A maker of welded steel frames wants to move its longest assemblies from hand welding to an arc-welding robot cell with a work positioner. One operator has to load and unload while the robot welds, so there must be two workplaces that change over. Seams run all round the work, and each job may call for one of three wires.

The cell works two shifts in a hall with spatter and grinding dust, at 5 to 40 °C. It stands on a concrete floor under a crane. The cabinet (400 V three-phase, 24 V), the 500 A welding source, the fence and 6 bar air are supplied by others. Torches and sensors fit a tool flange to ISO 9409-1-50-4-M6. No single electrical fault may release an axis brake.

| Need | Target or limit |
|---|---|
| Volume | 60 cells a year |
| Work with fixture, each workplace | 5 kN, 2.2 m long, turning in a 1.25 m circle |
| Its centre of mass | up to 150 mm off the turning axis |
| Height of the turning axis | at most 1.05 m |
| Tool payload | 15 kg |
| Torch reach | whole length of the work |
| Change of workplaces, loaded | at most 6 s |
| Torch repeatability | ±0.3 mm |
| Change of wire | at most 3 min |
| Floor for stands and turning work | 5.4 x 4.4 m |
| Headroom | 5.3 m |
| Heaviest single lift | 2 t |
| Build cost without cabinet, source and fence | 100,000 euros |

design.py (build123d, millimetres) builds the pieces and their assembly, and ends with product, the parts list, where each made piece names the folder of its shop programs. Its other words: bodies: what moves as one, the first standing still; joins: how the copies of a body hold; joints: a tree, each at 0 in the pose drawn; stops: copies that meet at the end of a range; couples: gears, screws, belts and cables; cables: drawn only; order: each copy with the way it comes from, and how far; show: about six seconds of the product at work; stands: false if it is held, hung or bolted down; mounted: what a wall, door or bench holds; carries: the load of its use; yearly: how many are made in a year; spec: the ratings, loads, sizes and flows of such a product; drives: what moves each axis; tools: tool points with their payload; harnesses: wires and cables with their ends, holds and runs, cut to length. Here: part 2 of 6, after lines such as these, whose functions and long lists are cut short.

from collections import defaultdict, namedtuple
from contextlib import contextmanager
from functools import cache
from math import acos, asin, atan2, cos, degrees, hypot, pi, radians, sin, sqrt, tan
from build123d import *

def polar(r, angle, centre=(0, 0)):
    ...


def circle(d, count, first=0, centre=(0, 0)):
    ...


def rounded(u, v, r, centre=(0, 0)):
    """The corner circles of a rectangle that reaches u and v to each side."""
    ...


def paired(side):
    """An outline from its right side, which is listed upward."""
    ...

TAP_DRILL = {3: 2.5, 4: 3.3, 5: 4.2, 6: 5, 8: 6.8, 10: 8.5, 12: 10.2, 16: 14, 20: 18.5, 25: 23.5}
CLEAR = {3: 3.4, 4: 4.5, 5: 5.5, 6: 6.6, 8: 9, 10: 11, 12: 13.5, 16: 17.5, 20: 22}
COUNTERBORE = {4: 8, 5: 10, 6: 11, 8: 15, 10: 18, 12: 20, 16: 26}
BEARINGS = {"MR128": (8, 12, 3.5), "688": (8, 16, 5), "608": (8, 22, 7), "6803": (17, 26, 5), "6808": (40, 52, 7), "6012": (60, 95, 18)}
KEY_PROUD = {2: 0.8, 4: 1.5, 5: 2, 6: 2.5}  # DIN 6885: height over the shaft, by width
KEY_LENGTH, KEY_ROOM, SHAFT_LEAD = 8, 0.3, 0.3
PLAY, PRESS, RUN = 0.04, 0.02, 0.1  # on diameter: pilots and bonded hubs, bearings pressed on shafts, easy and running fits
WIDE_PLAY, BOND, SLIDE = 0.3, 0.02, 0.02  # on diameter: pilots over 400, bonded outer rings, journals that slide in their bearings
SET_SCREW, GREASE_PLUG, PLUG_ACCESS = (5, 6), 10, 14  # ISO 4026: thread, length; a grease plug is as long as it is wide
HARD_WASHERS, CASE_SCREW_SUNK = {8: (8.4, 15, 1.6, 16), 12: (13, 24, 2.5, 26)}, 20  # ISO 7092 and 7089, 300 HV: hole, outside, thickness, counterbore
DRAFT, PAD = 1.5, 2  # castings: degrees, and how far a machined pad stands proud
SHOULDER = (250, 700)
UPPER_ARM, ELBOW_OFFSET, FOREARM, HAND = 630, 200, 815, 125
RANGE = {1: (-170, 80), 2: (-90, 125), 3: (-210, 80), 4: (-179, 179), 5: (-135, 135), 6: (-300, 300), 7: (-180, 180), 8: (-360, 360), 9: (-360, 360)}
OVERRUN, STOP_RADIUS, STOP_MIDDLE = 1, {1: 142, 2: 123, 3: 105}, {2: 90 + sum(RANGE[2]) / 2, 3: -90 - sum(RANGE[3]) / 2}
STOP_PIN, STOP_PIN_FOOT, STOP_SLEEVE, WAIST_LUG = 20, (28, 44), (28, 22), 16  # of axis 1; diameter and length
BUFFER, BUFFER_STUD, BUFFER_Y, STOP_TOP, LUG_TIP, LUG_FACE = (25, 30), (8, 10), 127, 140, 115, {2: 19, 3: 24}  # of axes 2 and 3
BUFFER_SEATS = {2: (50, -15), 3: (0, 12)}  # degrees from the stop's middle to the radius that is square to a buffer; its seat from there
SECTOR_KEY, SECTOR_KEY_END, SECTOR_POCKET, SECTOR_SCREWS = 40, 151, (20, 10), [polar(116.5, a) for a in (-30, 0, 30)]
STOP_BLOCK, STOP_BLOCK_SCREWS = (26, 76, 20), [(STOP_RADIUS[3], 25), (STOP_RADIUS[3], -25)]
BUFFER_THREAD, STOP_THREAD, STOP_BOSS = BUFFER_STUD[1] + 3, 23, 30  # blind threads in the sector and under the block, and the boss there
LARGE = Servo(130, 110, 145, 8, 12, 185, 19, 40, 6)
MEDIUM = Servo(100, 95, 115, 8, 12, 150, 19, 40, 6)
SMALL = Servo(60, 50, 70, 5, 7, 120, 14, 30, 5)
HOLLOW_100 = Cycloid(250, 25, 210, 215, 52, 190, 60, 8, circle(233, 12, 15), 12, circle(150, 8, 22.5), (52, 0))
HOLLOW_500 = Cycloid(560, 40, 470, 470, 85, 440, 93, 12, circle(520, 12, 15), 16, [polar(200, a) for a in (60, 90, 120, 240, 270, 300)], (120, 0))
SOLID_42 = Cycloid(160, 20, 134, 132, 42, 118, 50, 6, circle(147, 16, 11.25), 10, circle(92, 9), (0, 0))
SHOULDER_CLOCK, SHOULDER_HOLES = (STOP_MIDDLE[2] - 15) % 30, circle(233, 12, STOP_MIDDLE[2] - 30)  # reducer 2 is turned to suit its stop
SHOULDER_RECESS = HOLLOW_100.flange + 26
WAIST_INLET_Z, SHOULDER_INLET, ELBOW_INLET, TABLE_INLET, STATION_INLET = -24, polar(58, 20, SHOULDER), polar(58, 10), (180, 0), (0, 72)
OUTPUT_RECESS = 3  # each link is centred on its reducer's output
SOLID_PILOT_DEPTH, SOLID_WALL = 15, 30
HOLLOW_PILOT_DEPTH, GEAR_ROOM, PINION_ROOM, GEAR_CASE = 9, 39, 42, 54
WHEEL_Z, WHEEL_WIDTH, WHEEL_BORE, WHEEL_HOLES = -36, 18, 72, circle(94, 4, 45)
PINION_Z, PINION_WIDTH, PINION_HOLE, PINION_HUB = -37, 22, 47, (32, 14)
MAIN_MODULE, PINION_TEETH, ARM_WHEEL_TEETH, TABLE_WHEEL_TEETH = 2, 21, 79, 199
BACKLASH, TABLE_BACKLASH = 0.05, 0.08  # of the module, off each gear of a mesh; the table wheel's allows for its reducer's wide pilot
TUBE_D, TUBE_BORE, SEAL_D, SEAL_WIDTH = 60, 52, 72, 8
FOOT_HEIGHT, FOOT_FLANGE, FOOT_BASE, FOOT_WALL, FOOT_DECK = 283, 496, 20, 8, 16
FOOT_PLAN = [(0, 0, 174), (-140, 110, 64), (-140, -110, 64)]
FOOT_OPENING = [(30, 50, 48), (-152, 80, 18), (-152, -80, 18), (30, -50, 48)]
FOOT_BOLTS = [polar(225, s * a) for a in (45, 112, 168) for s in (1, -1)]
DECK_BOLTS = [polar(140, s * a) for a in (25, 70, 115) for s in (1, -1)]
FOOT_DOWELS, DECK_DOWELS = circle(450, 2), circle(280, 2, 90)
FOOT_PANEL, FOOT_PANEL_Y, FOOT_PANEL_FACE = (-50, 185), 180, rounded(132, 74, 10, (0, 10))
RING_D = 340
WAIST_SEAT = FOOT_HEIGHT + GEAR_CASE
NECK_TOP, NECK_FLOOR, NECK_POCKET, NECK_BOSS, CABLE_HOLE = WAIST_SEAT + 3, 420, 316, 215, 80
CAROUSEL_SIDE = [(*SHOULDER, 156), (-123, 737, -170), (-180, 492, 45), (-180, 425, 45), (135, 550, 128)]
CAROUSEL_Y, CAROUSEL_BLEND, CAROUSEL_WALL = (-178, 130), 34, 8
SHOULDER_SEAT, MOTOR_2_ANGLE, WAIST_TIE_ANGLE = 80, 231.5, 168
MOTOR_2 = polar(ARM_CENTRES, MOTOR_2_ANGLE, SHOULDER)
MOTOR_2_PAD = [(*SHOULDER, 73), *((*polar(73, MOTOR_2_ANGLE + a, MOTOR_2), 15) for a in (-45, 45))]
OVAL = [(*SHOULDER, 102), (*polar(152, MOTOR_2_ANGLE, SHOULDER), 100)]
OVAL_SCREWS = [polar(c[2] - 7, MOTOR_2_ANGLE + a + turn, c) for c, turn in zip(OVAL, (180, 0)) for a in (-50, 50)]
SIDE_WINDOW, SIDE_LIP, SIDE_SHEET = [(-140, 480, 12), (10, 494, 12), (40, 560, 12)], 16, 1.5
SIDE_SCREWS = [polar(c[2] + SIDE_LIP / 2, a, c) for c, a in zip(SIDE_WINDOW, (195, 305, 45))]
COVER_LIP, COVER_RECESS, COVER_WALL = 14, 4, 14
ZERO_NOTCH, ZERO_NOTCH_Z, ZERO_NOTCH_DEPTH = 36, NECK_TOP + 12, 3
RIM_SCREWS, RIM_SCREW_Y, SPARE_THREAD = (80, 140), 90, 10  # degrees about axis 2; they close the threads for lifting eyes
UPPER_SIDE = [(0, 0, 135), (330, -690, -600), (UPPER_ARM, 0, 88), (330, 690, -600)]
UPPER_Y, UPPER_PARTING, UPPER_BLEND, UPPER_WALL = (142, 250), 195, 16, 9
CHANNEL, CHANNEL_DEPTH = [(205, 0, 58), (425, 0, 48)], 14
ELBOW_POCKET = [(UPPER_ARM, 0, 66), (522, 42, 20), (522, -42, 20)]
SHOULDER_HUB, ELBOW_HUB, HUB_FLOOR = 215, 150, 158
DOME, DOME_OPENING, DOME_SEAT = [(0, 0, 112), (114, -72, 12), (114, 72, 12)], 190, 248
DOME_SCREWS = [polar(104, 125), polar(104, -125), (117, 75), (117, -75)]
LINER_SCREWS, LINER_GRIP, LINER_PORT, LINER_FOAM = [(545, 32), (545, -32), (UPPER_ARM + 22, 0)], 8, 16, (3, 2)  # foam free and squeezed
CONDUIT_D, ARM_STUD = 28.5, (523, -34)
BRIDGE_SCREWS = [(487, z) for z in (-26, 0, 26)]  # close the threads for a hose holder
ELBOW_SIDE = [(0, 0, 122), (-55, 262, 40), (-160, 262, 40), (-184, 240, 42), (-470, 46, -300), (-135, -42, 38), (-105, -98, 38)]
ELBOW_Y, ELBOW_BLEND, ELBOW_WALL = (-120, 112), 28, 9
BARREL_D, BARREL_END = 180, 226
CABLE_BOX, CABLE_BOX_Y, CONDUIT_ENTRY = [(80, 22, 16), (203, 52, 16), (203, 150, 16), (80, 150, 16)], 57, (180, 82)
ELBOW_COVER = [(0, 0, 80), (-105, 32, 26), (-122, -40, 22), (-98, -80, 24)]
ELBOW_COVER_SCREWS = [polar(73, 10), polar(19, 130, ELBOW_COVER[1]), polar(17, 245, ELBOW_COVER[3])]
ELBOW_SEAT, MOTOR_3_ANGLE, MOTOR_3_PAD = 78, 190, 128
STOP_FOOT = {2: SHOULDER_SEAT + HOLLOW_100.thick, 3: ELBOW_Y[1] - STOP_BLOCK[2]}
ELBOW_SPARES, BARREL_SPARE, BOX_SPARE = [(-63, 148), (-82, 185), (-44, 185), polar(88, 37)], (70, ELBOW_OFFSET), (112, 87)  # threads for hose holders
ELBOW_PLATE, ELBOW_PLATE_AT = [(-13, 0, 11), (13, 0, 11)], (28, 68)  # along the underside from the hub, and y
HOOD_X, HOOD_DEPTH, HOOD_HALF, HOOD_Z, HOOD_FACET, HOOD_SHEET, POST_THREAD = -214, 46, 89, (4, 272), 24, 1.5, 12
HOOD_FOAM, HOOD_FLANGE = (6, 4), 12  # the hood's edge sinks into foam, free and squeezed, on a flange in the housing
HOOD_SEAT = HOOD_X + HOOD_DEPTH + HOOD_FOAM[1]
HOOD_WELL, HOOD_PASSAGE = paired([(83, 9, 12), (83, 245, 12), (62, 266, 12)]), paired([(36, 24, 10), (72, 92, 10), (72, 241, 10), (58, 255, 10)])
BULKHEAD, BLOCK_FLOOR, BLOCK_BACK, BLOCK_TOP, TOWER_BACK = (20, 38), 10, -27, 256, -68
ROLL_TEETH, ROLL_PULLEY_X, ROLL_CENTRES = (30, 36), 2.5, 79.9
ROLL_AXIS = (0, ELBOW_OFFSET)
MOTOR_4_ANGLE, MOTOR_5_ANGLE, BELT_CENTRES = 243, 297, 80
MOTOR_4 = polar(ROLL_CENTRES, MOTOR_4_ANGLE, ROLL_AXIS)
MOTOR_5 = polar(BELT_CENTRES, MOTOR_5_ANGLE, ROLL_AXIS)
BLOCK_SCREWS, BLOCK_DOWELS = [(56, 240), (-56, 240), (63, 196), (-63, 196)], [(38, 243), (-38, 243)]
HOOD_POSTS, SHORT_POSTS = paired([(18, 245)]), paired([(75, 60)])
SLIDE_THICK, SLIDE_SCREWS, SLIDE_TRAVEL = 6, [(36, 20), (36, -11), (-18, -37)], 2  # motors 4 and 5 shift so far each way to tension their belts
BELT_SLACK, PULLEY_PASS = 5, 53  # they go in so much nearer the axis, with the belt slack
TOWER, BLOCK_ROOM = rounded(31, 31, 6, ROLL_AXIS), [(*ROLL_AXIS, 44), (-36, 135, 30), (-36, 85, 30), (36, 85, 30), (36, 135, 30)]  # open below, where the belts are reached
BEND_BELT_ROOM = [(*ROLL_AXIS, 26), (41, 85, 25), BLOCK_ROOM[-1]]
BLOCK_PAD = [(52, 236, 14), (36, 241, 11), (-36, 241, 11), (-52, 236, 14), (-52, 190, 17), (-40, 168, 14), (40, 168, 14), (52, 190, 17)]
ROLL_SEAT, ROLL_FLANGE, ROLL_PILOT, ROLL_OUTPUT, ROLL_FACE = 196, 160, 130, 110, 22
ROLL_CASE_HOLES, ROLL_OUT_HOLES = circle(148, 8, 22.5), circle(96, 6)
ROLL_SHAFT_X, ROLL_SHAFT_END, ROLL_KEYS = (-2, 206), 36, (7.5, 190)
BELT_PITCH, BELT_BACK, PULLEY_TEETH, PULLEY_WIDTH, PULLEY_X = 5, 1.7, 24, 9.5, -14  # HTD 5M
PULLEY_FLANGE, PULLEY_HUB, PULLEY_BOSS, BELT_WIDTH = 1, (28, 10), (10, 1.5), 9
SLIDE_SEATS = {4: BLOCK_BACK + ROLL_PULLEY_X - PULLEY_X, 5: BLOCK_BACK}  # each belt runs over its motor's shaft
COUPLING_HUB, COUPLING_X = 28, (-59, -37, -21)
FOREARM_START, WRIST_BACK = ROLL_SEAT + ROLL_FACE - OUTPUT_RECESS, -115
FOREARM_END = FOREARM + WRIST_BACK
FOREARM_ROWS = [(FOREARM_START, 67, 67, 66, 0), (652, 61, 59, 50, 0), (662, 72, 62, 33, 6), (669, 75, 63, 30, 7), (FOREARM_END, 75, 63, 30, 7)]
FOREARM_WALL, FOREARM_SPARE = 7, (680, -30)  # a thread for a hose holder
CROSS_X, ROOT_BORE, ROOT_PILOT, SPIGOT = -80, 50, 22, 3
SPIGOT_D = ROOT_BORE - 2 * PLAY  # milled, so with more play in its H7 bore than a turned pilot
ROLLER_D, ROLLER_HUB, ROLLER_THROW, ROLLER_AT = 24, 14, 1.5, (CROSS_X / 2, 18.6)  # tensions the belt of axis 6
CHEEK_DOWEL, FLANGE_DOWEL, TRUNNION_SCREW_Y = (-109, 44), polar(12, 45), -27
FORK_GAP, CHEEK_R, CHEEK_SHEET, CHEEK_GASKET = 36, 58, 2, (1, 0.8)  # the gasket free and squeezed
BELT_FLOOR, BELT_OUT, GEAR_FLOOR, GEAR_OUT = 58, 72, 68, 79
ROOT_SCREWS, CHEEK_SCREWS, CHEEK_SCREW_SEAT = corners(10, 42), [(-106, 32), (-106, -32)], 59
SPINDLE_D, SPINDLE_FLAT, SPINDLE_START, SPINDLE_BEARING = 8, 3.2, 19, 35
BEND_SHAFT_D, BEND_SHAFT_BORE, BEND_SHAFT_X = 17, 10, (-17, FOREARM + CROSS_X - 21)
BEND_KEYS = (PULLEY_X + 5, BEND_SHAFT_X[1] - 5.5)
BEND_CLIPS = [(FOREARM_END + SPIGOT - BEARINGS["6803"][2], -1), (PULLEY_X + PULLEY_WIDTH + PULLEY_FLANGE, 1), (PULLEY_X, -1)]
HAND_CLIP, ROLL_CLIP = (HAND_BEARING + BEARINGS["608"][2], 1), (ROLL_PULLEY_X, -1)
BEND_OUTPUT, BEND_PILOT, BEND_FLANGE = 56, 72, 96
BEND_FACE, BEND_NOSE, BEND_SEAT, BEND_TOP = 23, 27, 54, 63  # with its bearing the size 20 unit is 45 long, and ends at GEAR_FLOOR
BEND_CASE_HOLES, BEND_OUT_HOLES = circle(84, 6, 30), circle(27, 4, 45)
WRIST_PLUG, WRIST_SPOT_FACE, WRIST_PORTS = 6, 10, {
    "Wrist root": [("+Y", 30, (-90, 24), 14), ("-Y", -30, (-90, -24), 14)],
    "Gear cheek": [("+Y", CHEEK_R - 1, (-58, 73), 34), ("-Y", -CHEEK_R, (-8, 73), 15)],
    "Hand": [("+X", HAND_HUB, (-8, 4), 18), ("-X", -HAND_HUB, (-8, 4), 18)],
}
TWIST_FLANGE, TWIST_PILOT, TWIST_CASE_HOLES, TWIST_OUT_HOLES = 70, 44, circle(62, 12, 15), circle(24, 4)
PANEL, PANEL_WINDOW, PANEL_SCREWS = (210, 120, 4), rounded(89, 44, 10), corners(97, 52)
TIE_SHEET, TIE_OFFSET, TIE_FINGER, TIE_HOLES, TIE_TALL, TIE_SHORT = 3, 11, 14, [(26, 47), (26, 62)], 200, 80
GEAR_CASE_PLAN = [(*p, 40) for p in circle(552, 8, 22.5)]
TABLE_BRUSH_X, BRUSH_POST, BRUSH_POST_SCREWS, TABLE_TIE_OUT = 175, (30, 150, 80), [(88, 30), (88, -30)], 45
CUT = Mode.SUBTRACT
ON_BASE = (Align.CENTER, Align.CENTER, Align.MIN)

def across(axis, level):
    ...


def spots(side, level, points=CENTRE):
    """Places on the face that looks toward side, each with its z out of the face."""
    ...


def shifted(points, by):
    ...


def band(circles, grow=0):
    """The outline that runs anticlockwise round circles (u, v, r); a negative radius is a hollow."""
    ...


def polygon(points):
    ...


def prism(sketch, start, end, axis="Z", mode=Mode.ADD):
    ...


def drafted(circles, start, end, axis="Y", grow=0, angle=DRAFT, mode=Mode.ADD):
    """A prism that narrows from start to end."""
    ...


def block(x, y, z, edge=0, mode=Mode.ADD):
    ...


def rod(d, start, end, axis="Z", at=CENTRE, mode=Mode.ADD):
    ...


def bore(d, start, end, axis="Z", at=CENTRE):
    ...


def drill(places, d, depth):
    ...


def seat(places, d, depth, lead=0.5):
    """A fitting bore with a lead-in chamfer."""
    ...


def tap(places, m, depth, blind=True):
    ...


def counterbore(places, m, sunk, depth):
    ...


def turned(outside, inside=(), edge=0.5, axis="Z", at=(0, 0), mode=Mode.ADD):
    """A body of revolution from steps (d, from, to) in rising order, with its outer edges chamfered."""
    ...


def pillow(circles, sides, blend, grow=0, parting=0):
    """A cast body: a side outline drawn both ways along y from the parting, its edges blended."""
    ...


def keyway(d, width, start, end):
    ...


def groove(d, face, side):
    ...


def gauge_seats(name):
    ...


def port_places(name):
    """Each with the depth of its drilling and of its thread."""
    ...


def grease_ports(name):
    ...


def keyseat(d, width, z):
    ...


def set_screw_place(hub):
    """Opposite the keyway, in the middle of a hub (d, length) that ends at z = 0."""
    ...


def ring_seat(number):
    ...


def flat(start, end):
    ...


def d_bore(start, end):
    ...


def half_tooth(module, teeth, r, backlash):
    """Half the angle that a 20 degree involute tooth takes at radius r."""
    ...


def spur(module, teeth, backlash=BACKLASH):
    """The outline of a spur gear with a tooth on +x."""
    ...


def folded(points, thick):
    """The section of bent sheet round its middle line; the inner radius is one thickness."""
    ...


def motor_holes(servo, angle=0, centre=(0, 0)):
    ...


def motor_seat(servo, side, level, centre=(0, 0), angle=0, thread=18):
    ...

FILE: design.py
# ======== End stops. On axes 2 and 3 a lug of the upper arm meets a buffer, whose stop bears on shoulders in the casting
def make_stop_pin(over=2 * PRESS):
    with BuildPart() as pin:
        turned([(STOP_PIN_FOOT[0] + over, -STOP_PIN_FOOT[1], 0), (STOP_PIN, 0, STOP_SLEEVE[1])], edge=1)
    return pin.part


def make_buffer():
    with BuildPart() as buffer:
        turned([(BUFFER_STUD[0], -BUFFER_STUD[1], 0), (BUFFER[0], 0, BUFFER[1])])
    return buffer.part


def buffer_seats(n):
    """On a stop whose middle lies along x."""
    angle, offset = BUFFER_SEATS[n]
    return [Rot(0, 0, s * angle) * spots(side, s * offset, [(STOP_RADIUS[n], BUFFER_Y - STOP_FOOT[n])])[0] for s, side in ((-1, "-Y"), (1, "+Y"))]


def stop_lug(n):
    """Its flanks lie flat on the buffers at the ends of the overrun."""
    (angle, offset), corner = BUFFER_SEATS[n], 3
    angle -= 180 - (RANGE[n][1] - RANGE[n][0]) / 2 - OVERRUN
    flank = [polar(offset + BUFFER[1] + corner, angle + 90, polar(STOP_RADIUS[n] + s * LUG_FACE[n] / 2, angle)) for s in (-1, 1)]
    points = flank + [(x, -z) for x, z in flank[::-1]]
    return [(x, z, corner) if n == 2 else (UPPER_ARM - x, -z, corner) for x, z in points]


def stop_seat(n, grow=0):
    """The notch that takes a stop, about its axis in the casting's x and z."""
    notch = rounded(15, SECTOR_KEY / 2, 5.5, (SECTOR_KEY_END - 14, 0)) if n == 2 else rounded(38, STOP_BLOCK[1] / 2, 10, (STOP_RADIUS[3] - 4, 0))
    return Rot(0, 0, -STOP_MIDDLE[n]) * band(notch, grow)


def sector_outline():
    """Its rim bears on the wall of the reducer's recess, and its key in the notch there."""
    (angle, offset), rim, half, relief = BUFFER_SEATS[2], SHOULDER_RECESS / 2 - RUN, (SECTOR_KEY - RUN) / 2, 5.5
    end = [polar(offset, angle + 90, polar(r, angle)) for r in (60, 220)]
    with BuildSketch() as sector:
        Circle(rim)
        add(band(rounded(15, half, 6, (SECTOR_KEY_END - 15, 0))))
        Circle(HOLLOW_100.nose / 2 + 1, mode=CUT)
        with Locations(*((rim - 2, s * (half + relief)) for s in (1, -1))):
            Circle(relief, mode=CUT)
            Rectangle(relief, 2 * relief, align=(Align.MIN, Align.CENTER), mode=CUT)
        add(polygon([*((x, -y) for x, y in end), *end[::-1]]), mode=Mode.INTERSECT)
    return sector.sketch


def make_shoulder_stop():
    thick = STOP_TOP - STOP_FOOT[2]
    with BuildPart() as sector:
        prism(sector_outline(), 0, thick)
        bore(CLEAR[HOLLOW_100.case_screw], 0, thick, at=SECTOR_SCREWS)
        drill(spots("+Z", thick, SECTOR_SCREWS), *SECTOR_POCKET)
        tap(buffer_seats(2), BUFFER_STUD[0], BUFFER_THREAD)
    return sector.part


def stop_block_outline():
    return band(rounded(STOP_BLOCK[0] / 2, (STOP_BLOCK[1] - RUN) / 2, 4, (STOP_RADIUS[3], 0)))


def make_elbow_stop():
    (depth, _, high), post = STOP_BLOCK, BUFFER_SEATS[3][1]
    with BuildPart() as stop:
        prism(stop_block_outline(), 0, high)
        block((STOP_RADIUS[3] - depth / 2, STOP_RADIUS[3] + depth / 2), (-post, post), (high, STOP_TOP - STOP_FOOT[3]))
        counterbore(spots("+Z", high, STOP_BLOCK_SCREWS), 10, high / 2, high)
        tap(buffer_seats(3)[:1], BUFFER_STUD[0], 2 * post, blind=False)
    return stop.part


# ======== Input stages of axes 1, 2 and 7
def make_pinion(module, teeth, width, hub, servo):
    """Keyed to the motor's shaft; a set screw in its hub keeps it there."""
    with BuildPart() as pinion:
        prism(spur(module, teeth), 0, width)
        rod(hub[0], -hub[1], 0)
        seat(spots("-Z", -hub[1]), servo.shaft, hub[1] + width)
        keyway(servo.shaft, servo.key, -hub[1], width)
        tap(set_screw_place(hub), SET_SCREW[0], hub[0] / 2, blind=False)
    return pinion.part


def make_wheel(teeth, backlash=BACKLASH):
    with BuildPart() as wheel:
        prism(spur(MAIN_MODULE, teeth, backlash), 0, WHEEL_WIDTH)
        seat(spots("+Z", WHEEL_WIDTH), WHEEL_BORE, WHEEL_WIDTH)
        counterbore(spots("-Z", 0, WHEEL_HOLES), 6, 10, WHEEL_WIDTH)
    return wheel.part


def make_cable_tube(r):
    with BuildPart() as tube:
        turned([(TUBE_D + 6, -GEAR_CASE - 3, -GEAR_CASE), (TUBE_D - PLAY, -GEAR_CASE, r.face)], [(TUBE_BORE, -GEAR_CASE - 3, r.face)], 1)
    return tube.part


def gear_room(r, teeth, axis, level, centre=(0, 0), angle=0, tie_out=0):
    """The reducer's pilot and the wheel's room on one side, the motor's seat on the other."""
    motor = polar(MAIN_MODULE * (PINION_TEETH + teeth) / 2, angle, centre)
    seat(spots("+" + axis, level, [centre]), r.pilot, HOLLOW_PILOT_DEPTH)
    drill(spots("+" + axis, level, [centre]), MAIN_MODULE * teeth + 14, GEAR_ROOM)
    seat(spots("-" + axis, level - GEAR_CASE, [centre]), TUBE_D, GEAR_CASE)
    drill(spots("-" + axis, level - GEAR_CASE, [motor]), PINION_HOLE, PINION_ROOM)
    motor_seat(LARGE, "-" + axis, level - GEAR_CASE, motor, angle)
    stand = spots("-" + axis, level - GEAR_CASE, [centre])[0] * Rot(0, 0, angle - 180)
    tap([stand * Pos(x, y + tie_out) for x, y in TIE_HOLES], 5, 9)


def case_screw_holes(r):
    *_, thick, pocket = HARD_WASHERS[r.case_screw]
    drill(spots("-Z", -GEAR_CASE, r.case_holes), CLEAR[r.case_screw], GEAR_CASE)
    drill(spots("-Z", -GEAR_CASE, r.case_holes), pocket, CASE_SCREW_SUNK + thick)


def make_waist_ring():
    """The bright ring under the foot is the gear case of axis 1."""
    with BuildPart() as ring:
        turned([(RING_D, -GEAR_CASE, 0)], edge=1)
        gear_room(HOLLOW_100, ARM_WHEEL_TEETH, "Z", 0, angle=180)
        case_screw_holes(HOLLOW_100)
        tap(spots("-Z", -GEAR_CASE, DECK_BOLTS), 10, 24)
        drill(spots("-Z", -GEAR_CASE, DECK_DOWELS), 12, 16)
        drill(spots("+Z", 0, [(-STOP_RADIUS[1], 0)]), *STOP_PIN_FOOT)
        tap(inlet := spots("+Y", RING_D / 2, [(0, WAIST_INLET_Z)]), GREASE_PLUG, GREASE_PLUG + 3, blind=False)
        drill(inlet, TAP_DRILL[GREASE_PLUG], RING_D / 2)
        gauge_seats("Waist ring")
    return ring.part


def make_table_gear_case():
    with BuildPart() as case:
        prism(band(GEAR_CASE_PLAN), -GEAR_CASE, 0)
        gear_room(HOLLOW_500, TABLE_WHEEL_TEETH, "Z", 0, angle=180, tie_out=TABLE_TIE_OUT)
        case_screw_holes(HOLLOW_500)
        tap(spots("-Z", -GEAR_CASE, [TABLE_INLET]), GREASE_PLUG, GEAR_CASE - GEAR_ROOM, blind=False)
        tap(spots("-Z", -GEAR_CASE, BRUSH_POST_SCREWS), 8, GEAR_CASE - GEAR_ROOM, blind=False)
    return case.part


# ======== The arm's castings
def foot_skin(stock=0):
    with BuildPart() as foot:
        drafted(FOOT_PLAN, -stock, FOOT_HEIGHT + stock, "Z", stock * tan(radians(DRAFT)))
        with Locations((0, 0, -stock)):
            Cone(FOOT_FLANGE / 2 + stock * tan(radians(DRAFT)), FOOT_FLANGE / 2 - FOOT_BASE * tan(radians(DRAFT)), FOOT_BASE + stock, align=ON_BASE)
        fillet(foot.faces().filter_by(Plane.XY).sort_by(Axis.Z)[1].inner_wires()[0].edges(), 4)
        drafted(rounded(118, 27, 8, (FOOT_PANEL[0], FOOT_PANEL_Y - 18)), FOOT_BASE - 1, FOOT_PANEL[1] + 68, "Z")
    return foot.part


def foot_room(prints=30):
    with BuildPart() as room:
        drafted(FOOT_PLAN, 0, FOOT_HEIGHT - FOOT_DECK, "Z", -FOOT_WALL)
        fillet(room.faces().sort_by(Axis.Z)[-1].edges(), 5)
        drafted(FOOT_PLAN, 0, -prints, "Z", -FOOT_WALL)
        drafted(FOOT_OPENING, FOOT_HEIGHT - FOOT_DECK, FOOT_HEIGHT + prints, "Z")
    return room.part


def make_foot():
    with BuildPart() as foot:
        add(foot_skin())
        add(foot_room(), mode=CUT)
        prism(band(shifted(FOOT_PANEL_FACE, FOOT_PANEL)), FOOT_PANEL_Y, FOOT_PANEL_Y + 20, "Y", CUT)
        prism(band(shifted(PANEL_WINDOW, FOOT_PANEL)), FOOT_PANEL_Y - 30, FOOT_PANEL_Y, "Y", CUT)
        tap(spots("+Y", FOOT_PANEL_Y, shifted(PANEL_SCREWS, FOOT_PANEL)), 5, 10)
        drill(spots("+Z", FOOT_BASE + 5, FOOT_BOLTS), COUNTERBORE[16], 5 + PAD)
        bore(CLEAR[16], 0, FOOT_BASE, at=FOOT_BOLTS)
        counterbore(spots("-Z", FOOT_HEIGHT - FOOT_DECK, DECK_BOLTS), 10, PAD, FOOT_DECK)
        bore(12, 0, FOOT_BASE, at=FOOT_DOWELS)
        bore(12, FOOT_HEIGHT - FOOT_DECK, FOOT_HEIGHT, at=DECK_DOWELS)
    return foot.part


@cache
def carousel_skin():
    with BuildPart() as skin:
        add(pillow(CAROUSEL_SIDE, CAROUSEL_Y, CAROUSEL_BLEND))
        with BuildSketch(Plane.XZ):
            add(polygon([(0, NECK_TOP), (RING_D / 2, NECK_TOP), (RING_D / 2, NECK_FLOOR + 12), (110, NECK_FLOOR + 60), (0, NECK_FLOOR + 60)]))
        revolve(axis=Axis.Z)
    return skin.part


def carousel_room(stock=0):
    """What the core leaves hollow: the body, and the neck's pocket for reducer 1."""
    with BuildPart() as room:
        add(pillow(CAROUSEL_SIDE, (CAROUSEL_Y[0] + COVER_WALL, CAROUSEL_Y[1] - CAROUSEL_WALL), CAROUSEL_BLEND - CAROUSEL_WALL, -CAROUSEL_WALL))
        bore(RING_D - 4, NECK_TOP, NECK_FLOOR)
        rod(180, NECK_FLOOR, NECK_FLOOR + 30)
        prism(band([(*SHOULDER, 100), (*MOTOR_2, 86)]), SHOULDER_SEAT - GEAR_CASE + PAD, CAROUSEL_Y[1], "Y", CUT)
        prism(band(MOTOR_2_PAD), SHOULDER_SEAT - GEAR_CASE - stock, CAROUSEL_Y[1], "Y", CUT)
        bore(310, SHOULDER_SEAT - 26, CAROUSEL_Y[1], "Y", [SHOULDER])
        boss = WAIST_SEAT + HOLLOW_100.face - OUTPUT_RECESS
        rod(NECK_POCKET, NECK_TOP - 10, boss + 8)
        bore(NECK_BOSS, boss - stock, boss + 8)
        # The lug that meets the stop of axis 1 is gusseted to the wall, and buttressed beyond the pin's end
        tip, half = STOP_RADIUS[1] - 12, WAIST_LUG / 2
        flank = [(tip, half), (NECK_POCKET / 2 - 10, half), (NECK_POCKET / 2 + 2, half + 12)]
        prism(polygon([(x, -y) for x, y in flank] + flank[::-1]), NECK_TOP + 2, boss + 8, mode=CUT)
        block((tip, RING_D / 2), (-3 * half, 3 * half), (WAIST_SEAT + STOP_SLEEVE[1] + 5, boss + 8), mode=CUT)
        rod(CABLE_HOLE, boss - 10, NECK_FLOOR + 10)
    return room.part


def cover_seat(outline, screws, y):
    """An opening in a casting's near wall, with a milled recess for its cover."""
    drafted(outline, y + COVER_WALL + 6, y - 1, grow=-COVER_LIP, mode=CUT)
    prism(band(outline), y - 1, y + COVER_RECESS, "Y", CUT)
    tap(spots("-Y", y + COVER_RECESS, screws), 4, COVER_WALL, blind=False)


def rim_places():
    r = CAROUSEL_SIDE[0][2] - RIM_SCREW_Y * tan(radians(DRAFT))
    return [Pos(SHOULDER[0], RIM_SCREW_Y, SHOULDER[1]) * Rot(0, -a, 0) * Pos(r, 0, 0) * Rot(0, 0, DRAFT) * Rot(0, 90, 0) for a in RIM_SCREWS]


def make_carousel():
    r, face = HOLLOW_100, WAIST_SEAT + HOLLOW_100.face
    with BuildPart() as carousel:
        add(carousel_skin())
        add(carousel_room(), mode=CUT)
        drafted(SIDE_WINDOW, CAROUSEL_Y[1] - 20, CAROUSEL_Y[1] + 50, mode=CUT)
        cover_seat(OVAL, OVAL_SCREWS, CAROUSEL_Y[0])
        drill(spots("-Y", -RING_D / 2, [(0, ZERO_NOTCH_Z)]), ZERO_NOTCH, ZERO_NOTCH_DEPTH)
        seat(spots("-Z", face - OUTPUT_RECESS), r.output, OUTPUT_RECESS)
        tap(spots("-Z", face, r.out_holes), r.out_screw, NECK_FLOOR - face, blind=False)
        counterbore(spots("-Z", face, tie_holes(WAIST_TIE_ANGLE)), 5, 7, NECK_FLOOR - face)
        bore(SHOULDER_RECESS, SHOULDER_SEAT, CAROUSEL_Y[1], "Y", [SHOULDER])
        prism(Pos(*SHOULDER) * stop_seat(2), STOP_FOOT[2] - 1, CAROUSEL_Y[1], "Y", CUT)
        gear_room(r, ARM_WHEEL_TEETH, "Y", SHOULDER_SEAT, SHOULDER, MOTOR_2_ANGLE)
        tap(spots("+Y", SHOULDER_SEAT, shifted([(x, -y) for x, y in SHOULDER_HOLES], SHOULDER)), r.case_screw, 18)
        tap(spots("-Y", SHOULDER_SEAT - GEAR_CASE, [SHOULDER_INLET]), GREASE_PLUG, GEAR_CASE - GEAR_ROOM, blind=False)
        bore(PLUG_ACCESS, face, NECK_FLOOR, at=[r.port])
        tap(spots("+Y", CAROUSEL_Y[1], SIDE_SCREWS), 4, CAROUSEL_WALL, blind=False)
        tap(rim_places(), 8, 2 * SPARE_THREAD, blind=False)
        gauge_seats("Carousel")
    return carousel.part


def tie_holes(angle, centre=(0, 0)):
    return [polar(hypot(*p), degrees(atan2(p[1], p[0])) + angle, centre) for p in TIE_HOLES]

def upper_arm_skin(stock=0):
    with BuildPart() as skin:
        add(pillow(UPPER_SIDE, UPPER_Y, UPPER_BLEND, parting=UPPER_PARTING))
        drafted(CHANNEL, UPPER_Y[1] + 1, UPPER_Y[1] - CHANNEL_DEPTH, angle=40, mode=CUT)
        for n, x, d, face in ((2, 0, SHOULDER_HUB, SHOULDER_SEAT + HOLLOW_100.face), (3, UPPER_ARM, ELBOW_HUB, ELBOW_SEAT + SOLID_42.face)):
            high = HUB_FLOOR - face + OUTPUT_RECESS + stock
            with Locations(*spots("-Y", HUB_FLOOR, [(x, 0)])):
                Cone(d / 2, d / 2 - high * tan(radians(DRAFT)), high, align=ON_BASE)
            drafted(stop_lug(n), HUB_FLOOR, LUG_TIP, grow=(HUB_FLOOR - BUFFER_Y - BUFFER[0] / 2) * tan(radians(DRAFT)))
        drafted(rounded(10, 20, 3, (SHOULDER_HUB / 2, 0)), HUB_FLOOR, UPPER_Y[0] - 4)  # ties the shoulder's lug to its hub
    return skin.part


def upper_arm_room(stock=0, prints=1):
    top = UPPER_Y[1]
    with BuildPart() as room:
        add(pillow(UPPER_SIDE, (UPPER_Y[0] + UPPER_WALL, top - UPPER_WALL), UPPER_BLEND - UPPER_WALL, -UPPER_WALL, UPPER_PARTING))
        drafted(CHANNEL, top, top - CHANNEL_DEPTH - UPPER_WALL, grow=10, angle=40, mode=CUT)
        bore(DOME_OPENING - 10, UPPER_Y[0], HUB_FLOOR + stock, "Y")
        prism(band(ELBOW_POCKET, -7), UPPER_Y[0], HUB_FLOOR + stock, "Y", CUT)
        prism(band([(0, 0, 70), *stop_lug(2)[1:3]], 8), UPPER_Y[0], HUB_FLOOR - 1, "Y", CUT)
        drafted(ELBOW_POCKET, top - 30, top + prints)
        with Locations(*spots("+Y", top - 30)):
            Cone(DOME_OPENING / 2, DOME_OPENING / 2 - (30 + prints) * tan(radians(DRAFT)), 30 + prints, align=ON_BASE)
    return room.part


def make_upper_arm():
    with BuildPart() as arm:
        add(upper_arm_skin())
        add(upper_arm_room(), mode=CUT)
        for x, r, level in ((0, HOLLOW_100, SHOULDER_SEAT), (UPPER_ARM, SOLID_42, ELBOW_SEAT)):
            seat(spots("-Y", level + r.face - OUTPUT_RECESS, [(x, 0)]), r.output, OUTPUT_RECESS)
            bore(CLEAR[r.out_screw], level + r.face, HUB_FLOOR, "Y", shifted(r.out_holes, (x, 0)))
            bore(PLUG_ACCESS, level + r.face, HUB_FLOOR, "Y", shifted([r.port], (x, 0)))
        bore(CABLE_HOLE, UPPER_Y[0] - 5, HUB_FLOOR, "Y")
        prism(band(DOME, 1), DOME_SEAT, UPPER_Y[1], "Y", CUT)
        tap(spots("+Y", DOME_SEAT, DOME_SCREWS), 4, 12, blind=False)
        tap(spots("+Y", HUB_FLOOR, LINER_SCREWS), 5, 10)
        tap(spots("+Y", HUB_FLOOR, [ARM_STUD]), 6, HUB_FLOOR - UPPER_Y[0], blind=False)
        tap(spots("+Y", UPPER_Y[1], BRIDGE_SCREWS), 5, UPPER_WALL, blind=False)
        gauge_seats("Upper arm")
    return arm.part


def elbow_skin():
    with BuildPart() as skin:
        add(pillow(ELBOW_SIDE, ELBOW_Y, ELBOW_BLEND))
        rod(BARREL_D, -60, BARREL_END, "X", [ROLL_AXIS])
        add(pillow(CABLE_BOX, (-CABLE_BOX_Y, CABLE_BOX_Y), 8))
    return skin.part


def hood_opening(stock):
    """The hood's well as it is cored."""
    with BuildPart() as well:
        add(pillow(rounded(60, (HOOD_Z[1] - HOOD_Z[0]) / 2 + 4.5, 10, (-200, sum(HOOD_Z) / 2)), (-HOOD_HALF - 4, HOOD_HALF + 4), 5))
        prism(band(HOOD_WELL, -1), HOOD_X - 60, HOOD_SEAT - stock, "X", Mode.INTERSECT)
    return well.part


def elbow_room(stock=0):
    with BuildPart() as room:
        add(pillow(ELBOW_SIDE, (ELBOW_Y[0] + COVER_WALL, ELBOW_Y[1] - ELBOW_WALL), ELBOW_BLEND - ELBOW_WALL, -ELBOW_WALL))
        with BuildPart() as box:
            add(pillow([(40, 30, 16), *CABLE_BOX[1:3], (40, 150, 16)], (ELBOW_WALL - CABLE_BOX_Y, CABLE_BOX_Y - 12), 4, -ELBOW_WALL))
            bore(BARREL_D, ROLL_SEAT - 20, BARREL_END, "X", [ROLL_AXIS])
        rod(BARREL_D - 2 * ELBOW_WALL, -70, ROLL_SEAT - 20, "X", [ROLL_AXIS])
        block((BULKHEAD[0] + PAD, BULKHEAD[1]), (-130, 130), (150, 310), mode=CUT)
        prism(band(BLOCK_PAD), BULKHEAD[0] - stock, BULKHEAD[1], "X", CUT)
        bore(SOLID_42.flange + 8, ELBOW_SEAT - SOLID_WALL + PAD, ELBOW_Y[1], "Y")
        bore(MOTOR_3_PAD, ELBOW_SEAT - SOLID_WALL - stock, ELBOW_Y[1], "Y")
        bore(SOLID_42.flange + 44, ELBOW_SEAT - 10, ELBOW_Y[1], "Y")
        prism(stop_seat(3, 16), STOP_FOOT[3] - STOP_BOSS, ELBOW_Y[1], "Y", CUT)
        rod(ROLL_PILOT - 8, ROLL_SEAT - 30, BARREL_END + 10, "X", [ROLL_AXIS])
        block((HOOD_SEAT - 3, HOOD_SEAT + HOOD_FLANGE), (-130, 130), (HOOD_Z[0] - 16, 310), mode=CUT)
        prism(band(HOOD_PASSAGE), HOOD_SEAT - 10, HOOD_SEAT + HOOD_FLANGE, "X")
        add(hood_opening(stock))
    return room.part


def elbow_plate_place():
    (x, z, r), hub, (along, y) = ELBOW_SIDE[-1], ELBOW_SIDE[0][2], ELBOW_PLATE_AT
    angle = degrees(atan2(z, x) + acos((hub - r) / hypot(x, z)))
    return Rot(0, -angle, 0) * Pos(hub - y * tan(radians(DRAFT)), y, -along) * Rot(0, 0, DRAFT) * Rot(0, 90, 0)


def elbow_plate_screws():
    return [elbow_plate_place() * Pos(*p[:2]) for p in ELBOW_PLATE]


def make_elbow():
    r, axis = SOLID_42, [ROLL_AXIS]
    with BuildPart() as elbow:
        add(elbow_skin())
        add(elbow_room(), mode=CUT)
        cover_seat(ELBOW_COVER, ELBOW_COVER_SCREWS, ELBOW_Y[0])
        prism(band(HOOD_WELL), HOOD_X - 30, HOOD_SEAT, "X", CUT)
        tap(spots("-X", HOOD_SEAT, SHORT_POSTS), 8, HOOD_FLANGE, blind=False)
        tap(spots("-Y", ELBOW_Y[0], ELBOW_SPARES), 6, 8)
        tap(spots("-Y", -BARREL_D / 2, [BARREL_SPARE]), 6, ELBOW_WALL + 1, blind=False)
        tap(spots("-Y", -CABLE_BOX_Y, [BOX_SPARE]), 6, ELBOW_WALL, blind=False)
        bore(r.flange + 22, ELBOW_SEAT, ELBOW_Y[1], "Y")
        prism(stop_seat(3), STOP_FOOT[3], ELBOW_Y[1], "Y", CUT)
        tap([Rot(0, STOP_MIDDLE[3], 0) * at for at in spots("+Y", STOP_FOOT[3], STOP_BLOCK_SCREWS)], 10, STOP_THREAD)
        seat(spots("+Y", ELBOW_SEAT), r.pilot, SOLID_PILOT_DEPTH)
        tap(spots("+Y", ELBOW_SEAT, r.case_holes), r.case_screw, 17)
        bore(44, ELBOW_SEAT - SOLID_WALL, ELBOW_SEAT, "Y")
        motor_seat(MEDIUM, "-Y", ELBOW_SEAT - SOLID_WALL, angle=MOTOR_3_ANGLE)
        bore(ROLL_FLANGE + 4, ROLL_SEAT, BARREL_END, "X", axis)
        seat(spots("+X", ROLL_SEAT, axis), ROLL_PILOT, 24)
        tap(spots("+X", ROLL_SEAT, shifted(ROLL_CASE_HOLES, ROLL_AXIS)), 5, 14)
        seat(spots("-X", BULKHEAD[0], axis), ring_seat("6808"), BEARINGS["6808"][2])
        bore(48, *BULKHEAD, "X", axis)
        tap(spots("-X", BULKHEAD[0], BLOCK_SCREWS), 6, BULKHEAD[1] - BULKHEAD[0], blind=False)
        drill(spots("-X", BULKHEAD[0], BLOCK_DOWELS), 6, BULKHEAD[1] - BULKHEAD[0])
        bore(46, CABLE_BOX_Y - 2, CABLE_BOX_Y, "Y", [CONDUIT_ENTRY])
        tap(spots("+Y", CABLE_BOX_Y, [CONDUIT_ENTRY]), 25, 14, blind=False)
        tap(spots("-Y", ELBOW_SEAT - SOLID_WALL, [ELBOW_INLET]), GREASE_PLUG, SOLID_WALL - SOLID_PILOT_DEPTH, blind=False)
        tap(elbow_plate_screws(), 4, ELBOW_WALL + 1, blind=False)
        gauge_seats("Elbow housing")
    return elbow.part


def forearm_section(u, v, r, wider):
    """Top and bottom rise to the parting line by their draft."""
    a, b, c, d = rounded(u + wider / 2, v, r, (wider / 2, 0))
    ridge = v - r + (u + wider - r) * tan(radians(DRAFT))
    return band([a, (0, ridge, r), b, c, (0, -ridge, r), d])


def forearm_body(rows):
    with BuildPart() as body:
        loft([across("X", x) * forearm_section(*sizes) for x, *sizes in rows], ruled=True)
    return body.part


def forearm_room():
    """The core's outline: end walls carry the screws and the front bearing."""
    root, tip = FOREARM_ROWS[0][2] - FOREARM_WALL, FOREARM_ROWS[1][2] - FOREARM_WALL
    with BuildPart() as room:
        with BuildSketch():
            add(polygon([(FOREARM_START - 30, 0), (FOREARM_END + 30, 0), (FOREARM_END + 30, 10), (FOREARM_END - 20, 10), (FOREARM_END - 20, tip - 6), (FOREARM_END - 26, tip),
                         (FOREARM_ROWS[1][0], tip), (FOREARM_START + 30, root - 1), (FOREARM_START + 24, root - 7), (FOREARM_START + 24, 34), (FOREARM_START - 30, 34)]))
        revolve(axis=Axis.X)
    return room.part


def forearm_spare():
    return spots("-Y", -FOREARM_ROWS[-1][1], [FOREARM_SPARE])


def make_forearm():
    with BuildPart() as forearm:
        add(forearm_body(FOREARM_ROWS))
        rod(SPIGOT_D, FOREARM_END, FOREARM_END + SPIGOT, "X")
        add(forearm_room(), mode=CUT)
        seat(spots("-X", FOREARM_START), ROLL_OUTPUT, OUTPUT_RECESS)
        tap(spots("-X", FOREARM_START + OUTPUT_RECESS, ROLL_OUT_HOLES), 6, 14)
        seat(spots("+X", FOREARM_END + SPIGOT), ring_seat("6803"), BEARINGS["6803"][2])
        bore(23, FOREARM_END - 22, FOREARM_END, "X")
        tap(spots("+X", FOREARM_END, ROOT_SCREWS), 6, 14)
        tap(forearm_spare(), 6, SPARE_THREAD)
        gauge_seats("Forearm")
    return forearm.part


# ======== Covers
def make_joint_cover(outline, screws, boss):
    """Lies in its recess with z outward; a ring and a low crown stand over the joint."""
    with BuildPart() as cover:
        prism(band(outline, -0.6), 0, 3)
        drafted(outline, 3, 6, "Z", -COVER_LIP, 45)
        drafted(outline, 0, 3, "Z", -COVER_LIP - 2, 45, CUT)
        turned([(boss, 5, 9)], [(boss - 14, 5, 9)], 1, at=outline[0][:2])
        turned([(26, 5, 10)], edge=1, at=outline[0][:2])
        bore(CLEAR[4], 0, 3, at=screws)
    return cover.part


def make_side_cover(gasket):
    with BuildPart() as cover:
        prism(band(SIDE_WINDOW, SIDE_LIP), 0, SIDE_SHEET)
        bore(CLEAR[4], 0, SIDE_SHEET, at=SIDE_SCREWS)
        if gasket:
            prism(band(SIDE_WINDOW), 0, SIDE_SHEET, mode=CUT)
    return cover.part


def make_elbow_plate():
    with BuildPart() as plate:
        prism(band(ELBOW_PLATE), 0, SIDE_SHEET)
        bore(CLEAR[4], 0, SIDE_SHEET, at=ELBOW_PLATE)
    return plate.part


def make_shoulder_dome():
    with BuildPart() as dome:
        prism(band(DOME), 0, 3)
        drafted([(0, 0, DOME_OPENING / 2 + 4), (96, -56, 18), (96, 56, 18)], 3, 9, "Z", angle=60)
        for rim, foot, top, mode in ((DOME_OPENING / 2, 2, 30, Mode.ADD), (DOME_OPENING / 2 - 3, 0, 27, CUT)):
            with BuildSketch(Plane.XZ):
                with BuildLine():
                    Polyline((0, top), (0, foot), (rim, foot))
                    TangentArc((0, top), (rim, foot), tangent=(1, 0))
                make_face()
            revolve(axis=Axis.Z, mode=mode)
        bore(CLEAR[4], 0, 3, at=DOME_SCREWS)
    return dome.part


def hood_section():
    """Across the hood, measured down from its top."""
    mid, low = HOOD_SHEET / 2, HOOD_Z[1] - HOOD_Z[0]
    return folded(paired([(HOOD_HALF - mid, low), (HOOD_HALF - mid, HOOD_FACET), (HOOD_HALF - HOOD_FACET, mid)]), HOOD_SHEET)


def make_hood():
    """Top, facets and sides in one sheet, its top at z = 0; the sides are cut to the slope of the back."""
    low = HOOD_Z[1] - HOOD_Z[0]
    with BuildPart() as hood:
        prism(hood_section(), 0, HOOD_DEPTH, "Y")
        prism(polygon([(0, low - HOOD_DEPTH + 3), (HOOD_DEPTH - 3, low), (0, low)]), -HOOD_HALF, HOOD_HALF, "X", CUT)
    return hood.part


def make_hood_back():
    """Its outer face is z = 0, and its lower end slopes in to the gasket. It is welded tight into the hood."""
    mid, (low, high), half = HOOD_SHEET / 2, HOOD_Z, HOOD_HALF - HOOD_SHEET
    with BuildPart() as back:
        prism(folded([(high, mid), (low + HOOD_DEPTH, mid), (low + HOOD_SHEET, HOOD_DEPTH - mid)], HOOD_SHEET), -half, half, "X")
        prism(Pos(0, high) * Rot(0, 0, 180) * hood_section(), 0, HOOD_SHEET, mode=CUT)
        bore(CLEAR[4], 0, HOOD_SHEET, at=HOOD_POSTS + SHORT_POSTS)
    return back.solids().sort_by(SortBy.VOLUME)[-1]


def make_hood_gasket():
    with BuildPart() as gasket:
        prism(band(HOOD_WELL, -0.5), 0, HOOD_FOAM[0])
        prism(band(HOOD_PASSAGE), 0, HOOD_FOAM[0], mode=CUT)
        bore(CLEAR[8], 0, HOOD_FOAM[0], at=SHORT_POSTS)
    return gasket.part


def make_hood_post(foot):
    length = foot - HOOD_X - HOOD_SHEET
    with BuildPart() as post:
        rod(8, -POST_THREAD, length)
        tap(spots("+Z", length), 4, POST_THREAD)
    return post.part


# ======== Wrist drive in the elbow, built along z
def trimmed(circles, plane):
    """The part of a band on the side toward which the plane looks."""
    with BuildSketch() as sketch:
        add(band(circles))
        split(bisect_by=plane)
    return sketch.sketch


def block_outline():
    return trimmed([(*ROLL_AXIS, 77), (-69, 117, 10), (-38, 94, 10), (38, 94, 10), (69, 117, 10)], across("Y", BLOCK_TOP))


BELT_MOTORS = {4: (MOTOR_4, MOTOR_4_ANGLE, -1), 5: (MOTOR_5, MOTOR_5_ANGLE, 1)}  # place, way from the axis, side


def pulley_pass(n):
    centre, angle, _ = BELT_MOTORS[n]
    return band([(*polar(shift, angle, centre), PULLEY_PASS / 2) for shift in (SLIDE_TRAVEL, -BELT_SLACK)])


def slide_screws(n):
    centre, _, side = BELT_MOTORS[n]
    return shifted([(side * u, v) for u, v in SLIDE_SCREWS], centre)


def slide_slots():
    return [band([(*polar(s * SLIDE_TRAVEL, MOTOR_5_ANGLE, p), CLEAR[5] / 2) for s in (1, -1)]) for p in SLIDE_SCREWS]


def slide_recess():
    return band(rounded(44, 47, 7, shifted([MOTOR_4], (-9.5, -10.5))[0]))


def make_motor_slide():
    """Carries motor 5, and turned over motor 4. Its slots lie along the belt."""
    with BuildPart() as slide:
        prism(band([(38, 24, 6), (-26, 26, 4), (-24, -40, 6), (-14, -40, 6), (26, -26, 4), (38, -15, 6)]), 0, SLIDE_THICK)
        bore(SMALL.pilot, 0, SLIDE_THICK)
        tap(spots("+Z", SLIDE_THICK, motor_holes(SMALL)), SMALL.screw, SLIDE_THICK, blind=False)
        for slot in slide_slots():
            prism(slot, 0, SLIDE_THICK, mode=CUT)
    return slide.part


def make_motor_block():
    front = BULKHEAD[0]
    with BuildPart() as carrier:
        prism(block_outline(), BLOCK_BACK, front)
        prism(band(TOWER), TOWER_BACK, BLOCK_BACK)
        prism(slide_recess(), BLOCK_BACK, SLIDE_SEATS[4], mode=CUT)
        bore(34, TOWER_BACK, front, at=[ROLL_AXIS])
        motor_seat(SMALL, "-Z", TOWER_BACK, ROLL_AXIS, thread=13)
        for n, room in ((4, BLOCK_ROOM), (5, BEND_BELT_ROOM)):
            prism(band(room), SLIDE_SEATS[n] + BLOCK_FLOOR, front, mode=CUT)
            prism(pulley_pass(n), BLOCK_BACK, SLIDE_SEATS[n] + BLOCK_FLOOR, mode=CUT)
            tap(spots("-Z", SLIDE_SEATS[n], slide_screws(n)), 5, 13)
        counterbore(spots("-Z", BLOCK_BACK, BLOCK_SCREWS), 6, 10, front - BLOCK_BACK)
        drill(spots("+Z", front, BLOCK_DOWELS), 6, 12)
        tap(spots("-Z", BLOCK_BACK, HOOD_POSTS), 8, 14)
    return carrier.part


def make_gear(module, teeth, width, hole, key=0):
    with BuildPart() as gear:
        prism(spur(module, teeth), 0, width)
        seat(spots("+Z", width), hole, width, 0.3)
        if key:
            keyway(hole, key, 0, width)
    return gear.part


def make_roll_shaft():
    pulley, bearing, wave = ROLL_PULLEY_X + PULLEY_WIDTH + PULLEY_FLANGE, BULKHEAD[0] + BEARINGS["6808"][2], ROLL_SEAT - 26
    end, ring, width, (start, length) = ROLL_SHAFT_END - SLIDE, ring_seat("6803"), BEARINGS["6803"][2], ROLL_SHAFT_X
    with BuildPart() as shaft:
        turned([(end, start, pulley), (40 + PRESS, pulley, bearing), (43, bearing, bearing + 4), (45, bearing + 4, wave), (end, wave, length)],
               [(ring, start, width), (22, width, length - width), (ring, length - width, length)])
        groove(ROLL_SHAFT_END, *ROLL_CLIP)
        for z in ROLL_KEYS:
            keyseat(ROLL_SHAFT_END, 4, z)
    return shaft.part


def make_bend_shaft():
    with BuildPart() as shaft:
        turned([(BEND_SHAFT_D - SLIDE, *BEND_SHAFT_X)], edge=SHAFT_LEAD)
        bore(BEND_SHAFT_BORE, *BEND_SHAFT_X)
        for clip in BEND_CLIPS:
            groove(BEND_SHAFT_D, *clip)
        for z in BEND_KEYS:
            keyseat(BEND_SHAFT_D, 4, z)
    return shaft.part


def make_flatted_shaft(ends, flats, clip=None):
    with BuildPart() as shaft:
        rod(SPINDLE_D - PLAY, *ends)
        flat(ends[0], ends[0] + flats[0])
        flat(ends[1] - flats[1], ends[1])
        if clip:
            groove(SPINDLE_D, *clip)
    return shaft.part


def make_cross_spindle(key_at, end):
    with BuildPart() as spindle:
        rod(SPINDLE_D - PLAY, SPINDLE_START, end)
        flat(SPINDLE_START, SPINDLE_START + 12)
        keyseat(SPINDLE_D, 2, key_at)
        tap(spots("+Z", end), 3, 7)
    return spindle.part


def pulley_d(teeth):
    return round(teeth * BELT_PITCH / pi - 1.1, 1)


def make_pulley(teeth, hole, key, hub=None):
    """One flange; the two pulleys of a belt have theirs on opposite sides."""
    d, ends = pulley_d(teeth), (-hub[1] if hub else -PULLEY_FLANGE, PULLEY_WIDTH + PULLEY_BOSS[1])
    with BuildPart() as pulley:
        rod(d, 0, PULLEY_WIDTH)
        bore(3, 0, PULLEY_WIDTH, at=circle(d - 1.2, teeth))
        rod(d + 4, -PULLEY_FLANGE, 0)
        if hub:
            rod(hub[0], ends[0], 0)
            drill(set_screw_place(hub), SET_SCREW[0], hub[0] / 2)
        if hole == SPINDLE_D:
            rod(PULLEY_BOSS[0], PULLEY_WIDTH, ends[1])
            bore(d - 10, -PULLEY_FLANGE, 0)
        bore(hole, *ends)
        keyway(hole, key, *ends)
    return pulley.part


def make_belt(centres, teeth=(PULLEY_TEETH, PULLEY_TEETH), roller=None):
    """A roller may press its back in. Its teeth aren't drawn"""
    wheels = [(x, 0, pulley_d(z) / 2) for x, z in zip((0, centres), teeth)]
    if roller:
        wheels.append((*roller, -ROLLER_D / 2 - BELT_BACK))
    with BuildPart() as belt:
        prism(band(wheels, BELT_BACK), (PULLEY_WIDTH - BELT_WIDTH) / 2, (PULLEY_WIDTH + BELT_WIDTH) / 2)
        prism(band(wheels), 0, PULLEY_WIDTH, mode=CUT)
    return belt.part


def make_tension_hub():
    """A pin key turns it about its screw, which then clamps it."""
    with BuildPart() as hub:
        turned(roller_track(ROLLER_HUB, 0, 4, 12), edge=0)
        counterbore(spots("+Z", 12, [(ROLLER_THROW, 0)]), 4, 5, 12)
        drill(spots("+Z", 12, [(-4.7, 0)]), 2.5, 4)
    return hub.part


def make_tension_roller():
    with BuildPart() as roller:
        turned([(ROLLER_D, 1, 11.5)], roller_track(ROLLER_HUB, 1, 4, 11.5, RUN), 0)
    return roller.part


def make_coupling_hub(on_motor):
    """Half of a jaw coupling: the motor brings its half along and plugs it into the other."""
    start, middle, end = COUPLING_X
    r, mode = COUPLING_HUB / 2, CUT if on_motor else Mode.ADD
    with BuildPart() as hub:
        rod(COUPLING_HUB, middle, start if on_motor else end)
        for y in ((-r, 4 - r), (r - 4, r)):
            block((-4, 4), y, (middle - 7, middle), mode=mode)
        rod(COUPLING_HUB, start, end, mode=Mode.INTERSECT)
        bore(SMALL.shaft, start, middle)
        keyway(SMALL.shaft, SMALL.key, start, middle)
        d_bore(middle, end)
        drill(coupling_screw(on_motor), SET_SCREW[0], r)
    return hub.part


def coupling_screw(on_motor):
    return spots("-X", -COUPLING_HUB / 2, [(0, COUPLING_X[0] + 6 if on_motor else COUPLING_X[2] - 6)])


def make_bevel(module, teeth, face, hub, back, shaft_end, hollow=False):
    """A mitre gear with its apex at the origin and its hub toward +z."""
    cone, virtual = module * teeth / sqrt(2), teeth * sqrt(2)
    inner = 1 - face / cone

    def on_back_cone(height, scale=1.0):
        return (cone + height) / sqrt(2) * scale, (cone - height) / sqrt(2) * scale

    heights = [module * f for f in (-1.3, -0.6, 0, 0.6, 1.2)]
    flank = [(radians(180 / virtual - half_tooth(module, virtual, cone + h, 0.12)) * (cone + h), h) for h in heights]
    gap = flank + [(-w, h) for w, h in flank[::-1]]
    toe, heel = on_back_cone(-1.8 * module, inner), on_back_cone(-1.8 * module)
    with BuildPart() as gear:
        with BuildSketch(Plane.XZ):
            add(polygon([(0, toe[1]), toe, on_back_cone(0.9 * module, inner), on_back_cone(0.9 * module), heel, (hub / 2, heel[1]), (hub / 2, back), (0, back)]))
        revolve(axis=Axis.Z)
        cutter = Solid.make_loft([Wire.make_polygon([(on_back_cone(h, s)[0], w * s, on_back_cone(h, s)[1]) for w, h in gap]) for s in (inner - 0.05, 1.05)], True)
        add([cutter.rotate(Axis.Z, 360 * (k + 0.5) / teeth) for k in range(teeth)], mode=CUT)
        if hollow:
            bore(BEND_SHAFT_D, shaft_end, back)
            keyway(BEND_SHAFT_D, 4, shaft_end, back)
            bore(ring_seat("MR128"), 0, shaft_end)
        else:
            d_bore(shaft_end, back)
        if shaft_end == SPINDLE_START:  # a boss leads the teeth's thrust into the bearing's inner ring
            turned([(PULLEY_BOSS[0], back, SPINDLE_BEARING)], [(SPINDLE_D, back, SPINDLE_BEARING)], 0)
    return gear.part


# ======== Strain wave reducers of axes 4, 5 and 6: case, output with its crossed roller bearing, wave generator
# Catalogue gear sets (wave generators of 79 for size 32, 49 for size 20), which their maker builds into cases to suit the wrist
def roller_track(d, start, track, end, gap=0.0):
    return [(d - PLAY + gap, start, track - gap / 2), (d + 5 + gap, track - gap / 2, track + 5 + gap / 2), (d - PLAY + gap, track + 5 + gap / 2, end)]


def make_roll_case():
    with BuildPart() as case:
        turned([(ROLL_PILOT - PLAY, -26, 0), (ROLL_FLANGE, 0, 18)], roller_track(ROLL_OUTPUT, -26, 5, 18, RUN))
        bore(CLEAR[5], 0, 18, at=ROLL_CASE_HOLES)
    return case.part


def make_roll_output():
    with BuildPart() as output:
        turned(roller_track(ROLL_OUTPUT, -24, 5, ROLL_FACE), roller_track(74, -24, -10, ROLL_FACE, RUN))
        counterbore(spots("-Z", -24, ROLL_OUT_HOLES), 6, 8, 24 + ROLL_FACE)
    return output.part


def make_roll_wave():
    with BuildPart() as wave:
        turned(roller_track(74, -26, -10, 16), [(ROLL_SHAFT_END, -26, 16)])
        keyway(ROLL_SHAFT_END, 4, -26, 16)
    return wave.part


def make_bend_case():
    with BuildPart() as case:
        turned([(BEND_PILOT - PLAY, BEND_NOSE, BEND_SEAT), (BEND_FLANGE, BEND_SEAT, BEND_TOP), (64, BEND_TOP, GEAR_FLOOR)],
               [*roller_track(BEND_OUTPUT, BEND_NOSE, BEND_NOSE + 4, BEND_TOP, RUN), (12 + RUN / 2, BEND_TOP, GEAR_FLOOR)])
        bore(CLEAR[4], BEND_SEAT, BEND_TOP, at=BEND_CASE_HOLES)
        bore(SPINDLE_D - PRESS, BEND_SEAT, BEND_TOP, at=[(CROSS_X / 2, 0)])
    return case.part


def make_bend_output():
    with BuildPart() as output:
        turned(roller_track(BEND_OUTPUT, BEND_FACE, BEND_NOSE + 4, BEND_TOP - 1), [(0, BEND_FACE, 37), (50, 37, BEND_TOP - 1)])
        bore(6, BEND_FACE, BEND_FACE + 12, at=BEND_OUT_HOLES)
    return output.part


def make_bend_wave():
    with BuildPart() as wave:
        turned([(49, 50, BEND_TOP - RUN), (12, BEND_TOP - RUN, GEAR_FLOOR + RUN), (15, GEAR_FLOOR + RUN, GEAR_FLOOR + 1), (SPINDLE_D - PLAY, GEAR_FLOOR + 1, GEAR_OUT - 1)], edge=0.3)
        block((0, SPINDLE_D / 2 + KEY_PROUD[2]), (-1, 1), (GEAR_FLOOR + 1, GEAR_OUT - 2))
    return wave.part


def make_twist_case():
    with BuildPart() as case:
        turned([(TWIST_PILOT - PLAY, -4, 0), (TWIST_FLANGE, 0, 16)], [(14 + RUN / 2, -4, 1), (52, 1, 9), *roller_track(48, 9, 10, 16, RUN)], 0.3)
        bore(CLEAR[3], 0, 16, at=TWIST_CASE_HOLES)
    return case.part


def make_twist_output():
    with BuildPart() as output:
        turned([(51, 1.5, 8.8), *roller_track(48, 8.8, 10, 21), (34 - PLAY, 21, 23)], [(49.5, 1.5, 8), (0, 8, 23)], 0.3)
        bore(4, 18, 23, at=[FLANGE_DOWEL])
        bore(4, 14, 23, at=TWIST_OUT_HOLES)
    return output.part


def make_twist_wave():
    with BuildPart() as wave:
        turned([(18, -6, -4 - RUN), (14, -4 - RUN, 1 + RUN), (49, 1 + RUN, 7)], edge=0.3)
        d_bore(-6, 7)
    return wave.part

# ======== Wrist. Fork pieces lie with z along axis 5; the hand and the tool with z along axis 6
def root_outline():
    return trimmed([(CROSS_X, 0, 28), (-79, 37, -8.5), (-112, 50, 6), (-125, 50, 6), (-125, -50, 6), (-112, -50, 6), (-79, -37, -8.5)], across("X", WRIST_BACK))


def make_wrist_root():
    with BuildPart() as root:
        prism(root_outline(), -FORK_GAP, FORK_GAP)
        seat(spots("+Z", FORK_GAP, [(CROSS_X, 0)]) + spots("-Z", -FORK_GAP, [(CROSS_X, 0)]), ROOT_BORE, FORK_GAP)
        seat(spots("-X", WRIST_BACK), ROOT_BORE, ROOT_PILOT)
        holes = [p[::-1] for p in ROOT_SCREWS]
        bore(CLEAR[6], WRIST_BACK, CROSS_X, "X", holes)
        bore(COUNTERBORE[6], WRIST_BACK + 8, CROSS_X, "X", holes)
        tap(spots("+Z", FORK_GAP, CHEEK_SCREWS) + spots("-Z", -FORK_GAP, CHEEK_SCREWS), 6, 14)
        drill([face * Pos(*CHEEK_DOWEL) for face in spots("+Z", FORK_GAP) + spots("-Z", -FORK_GAP)], 5, 8)
        drill([at * Pos(0, 0, 20) for at, *_ in port_places("Wrist root")], WRIST_SPOT_FACE, 20)
        grease_ports("Wrist root")
    return root.part


def cheek_outline():
    return band([(0, 0, CHEEK_R), (WRIST_BACK + 3, CHEEK_R - 5, 3), (WRIST_BACK + 3, 5 - CHEEK_R, 3)])
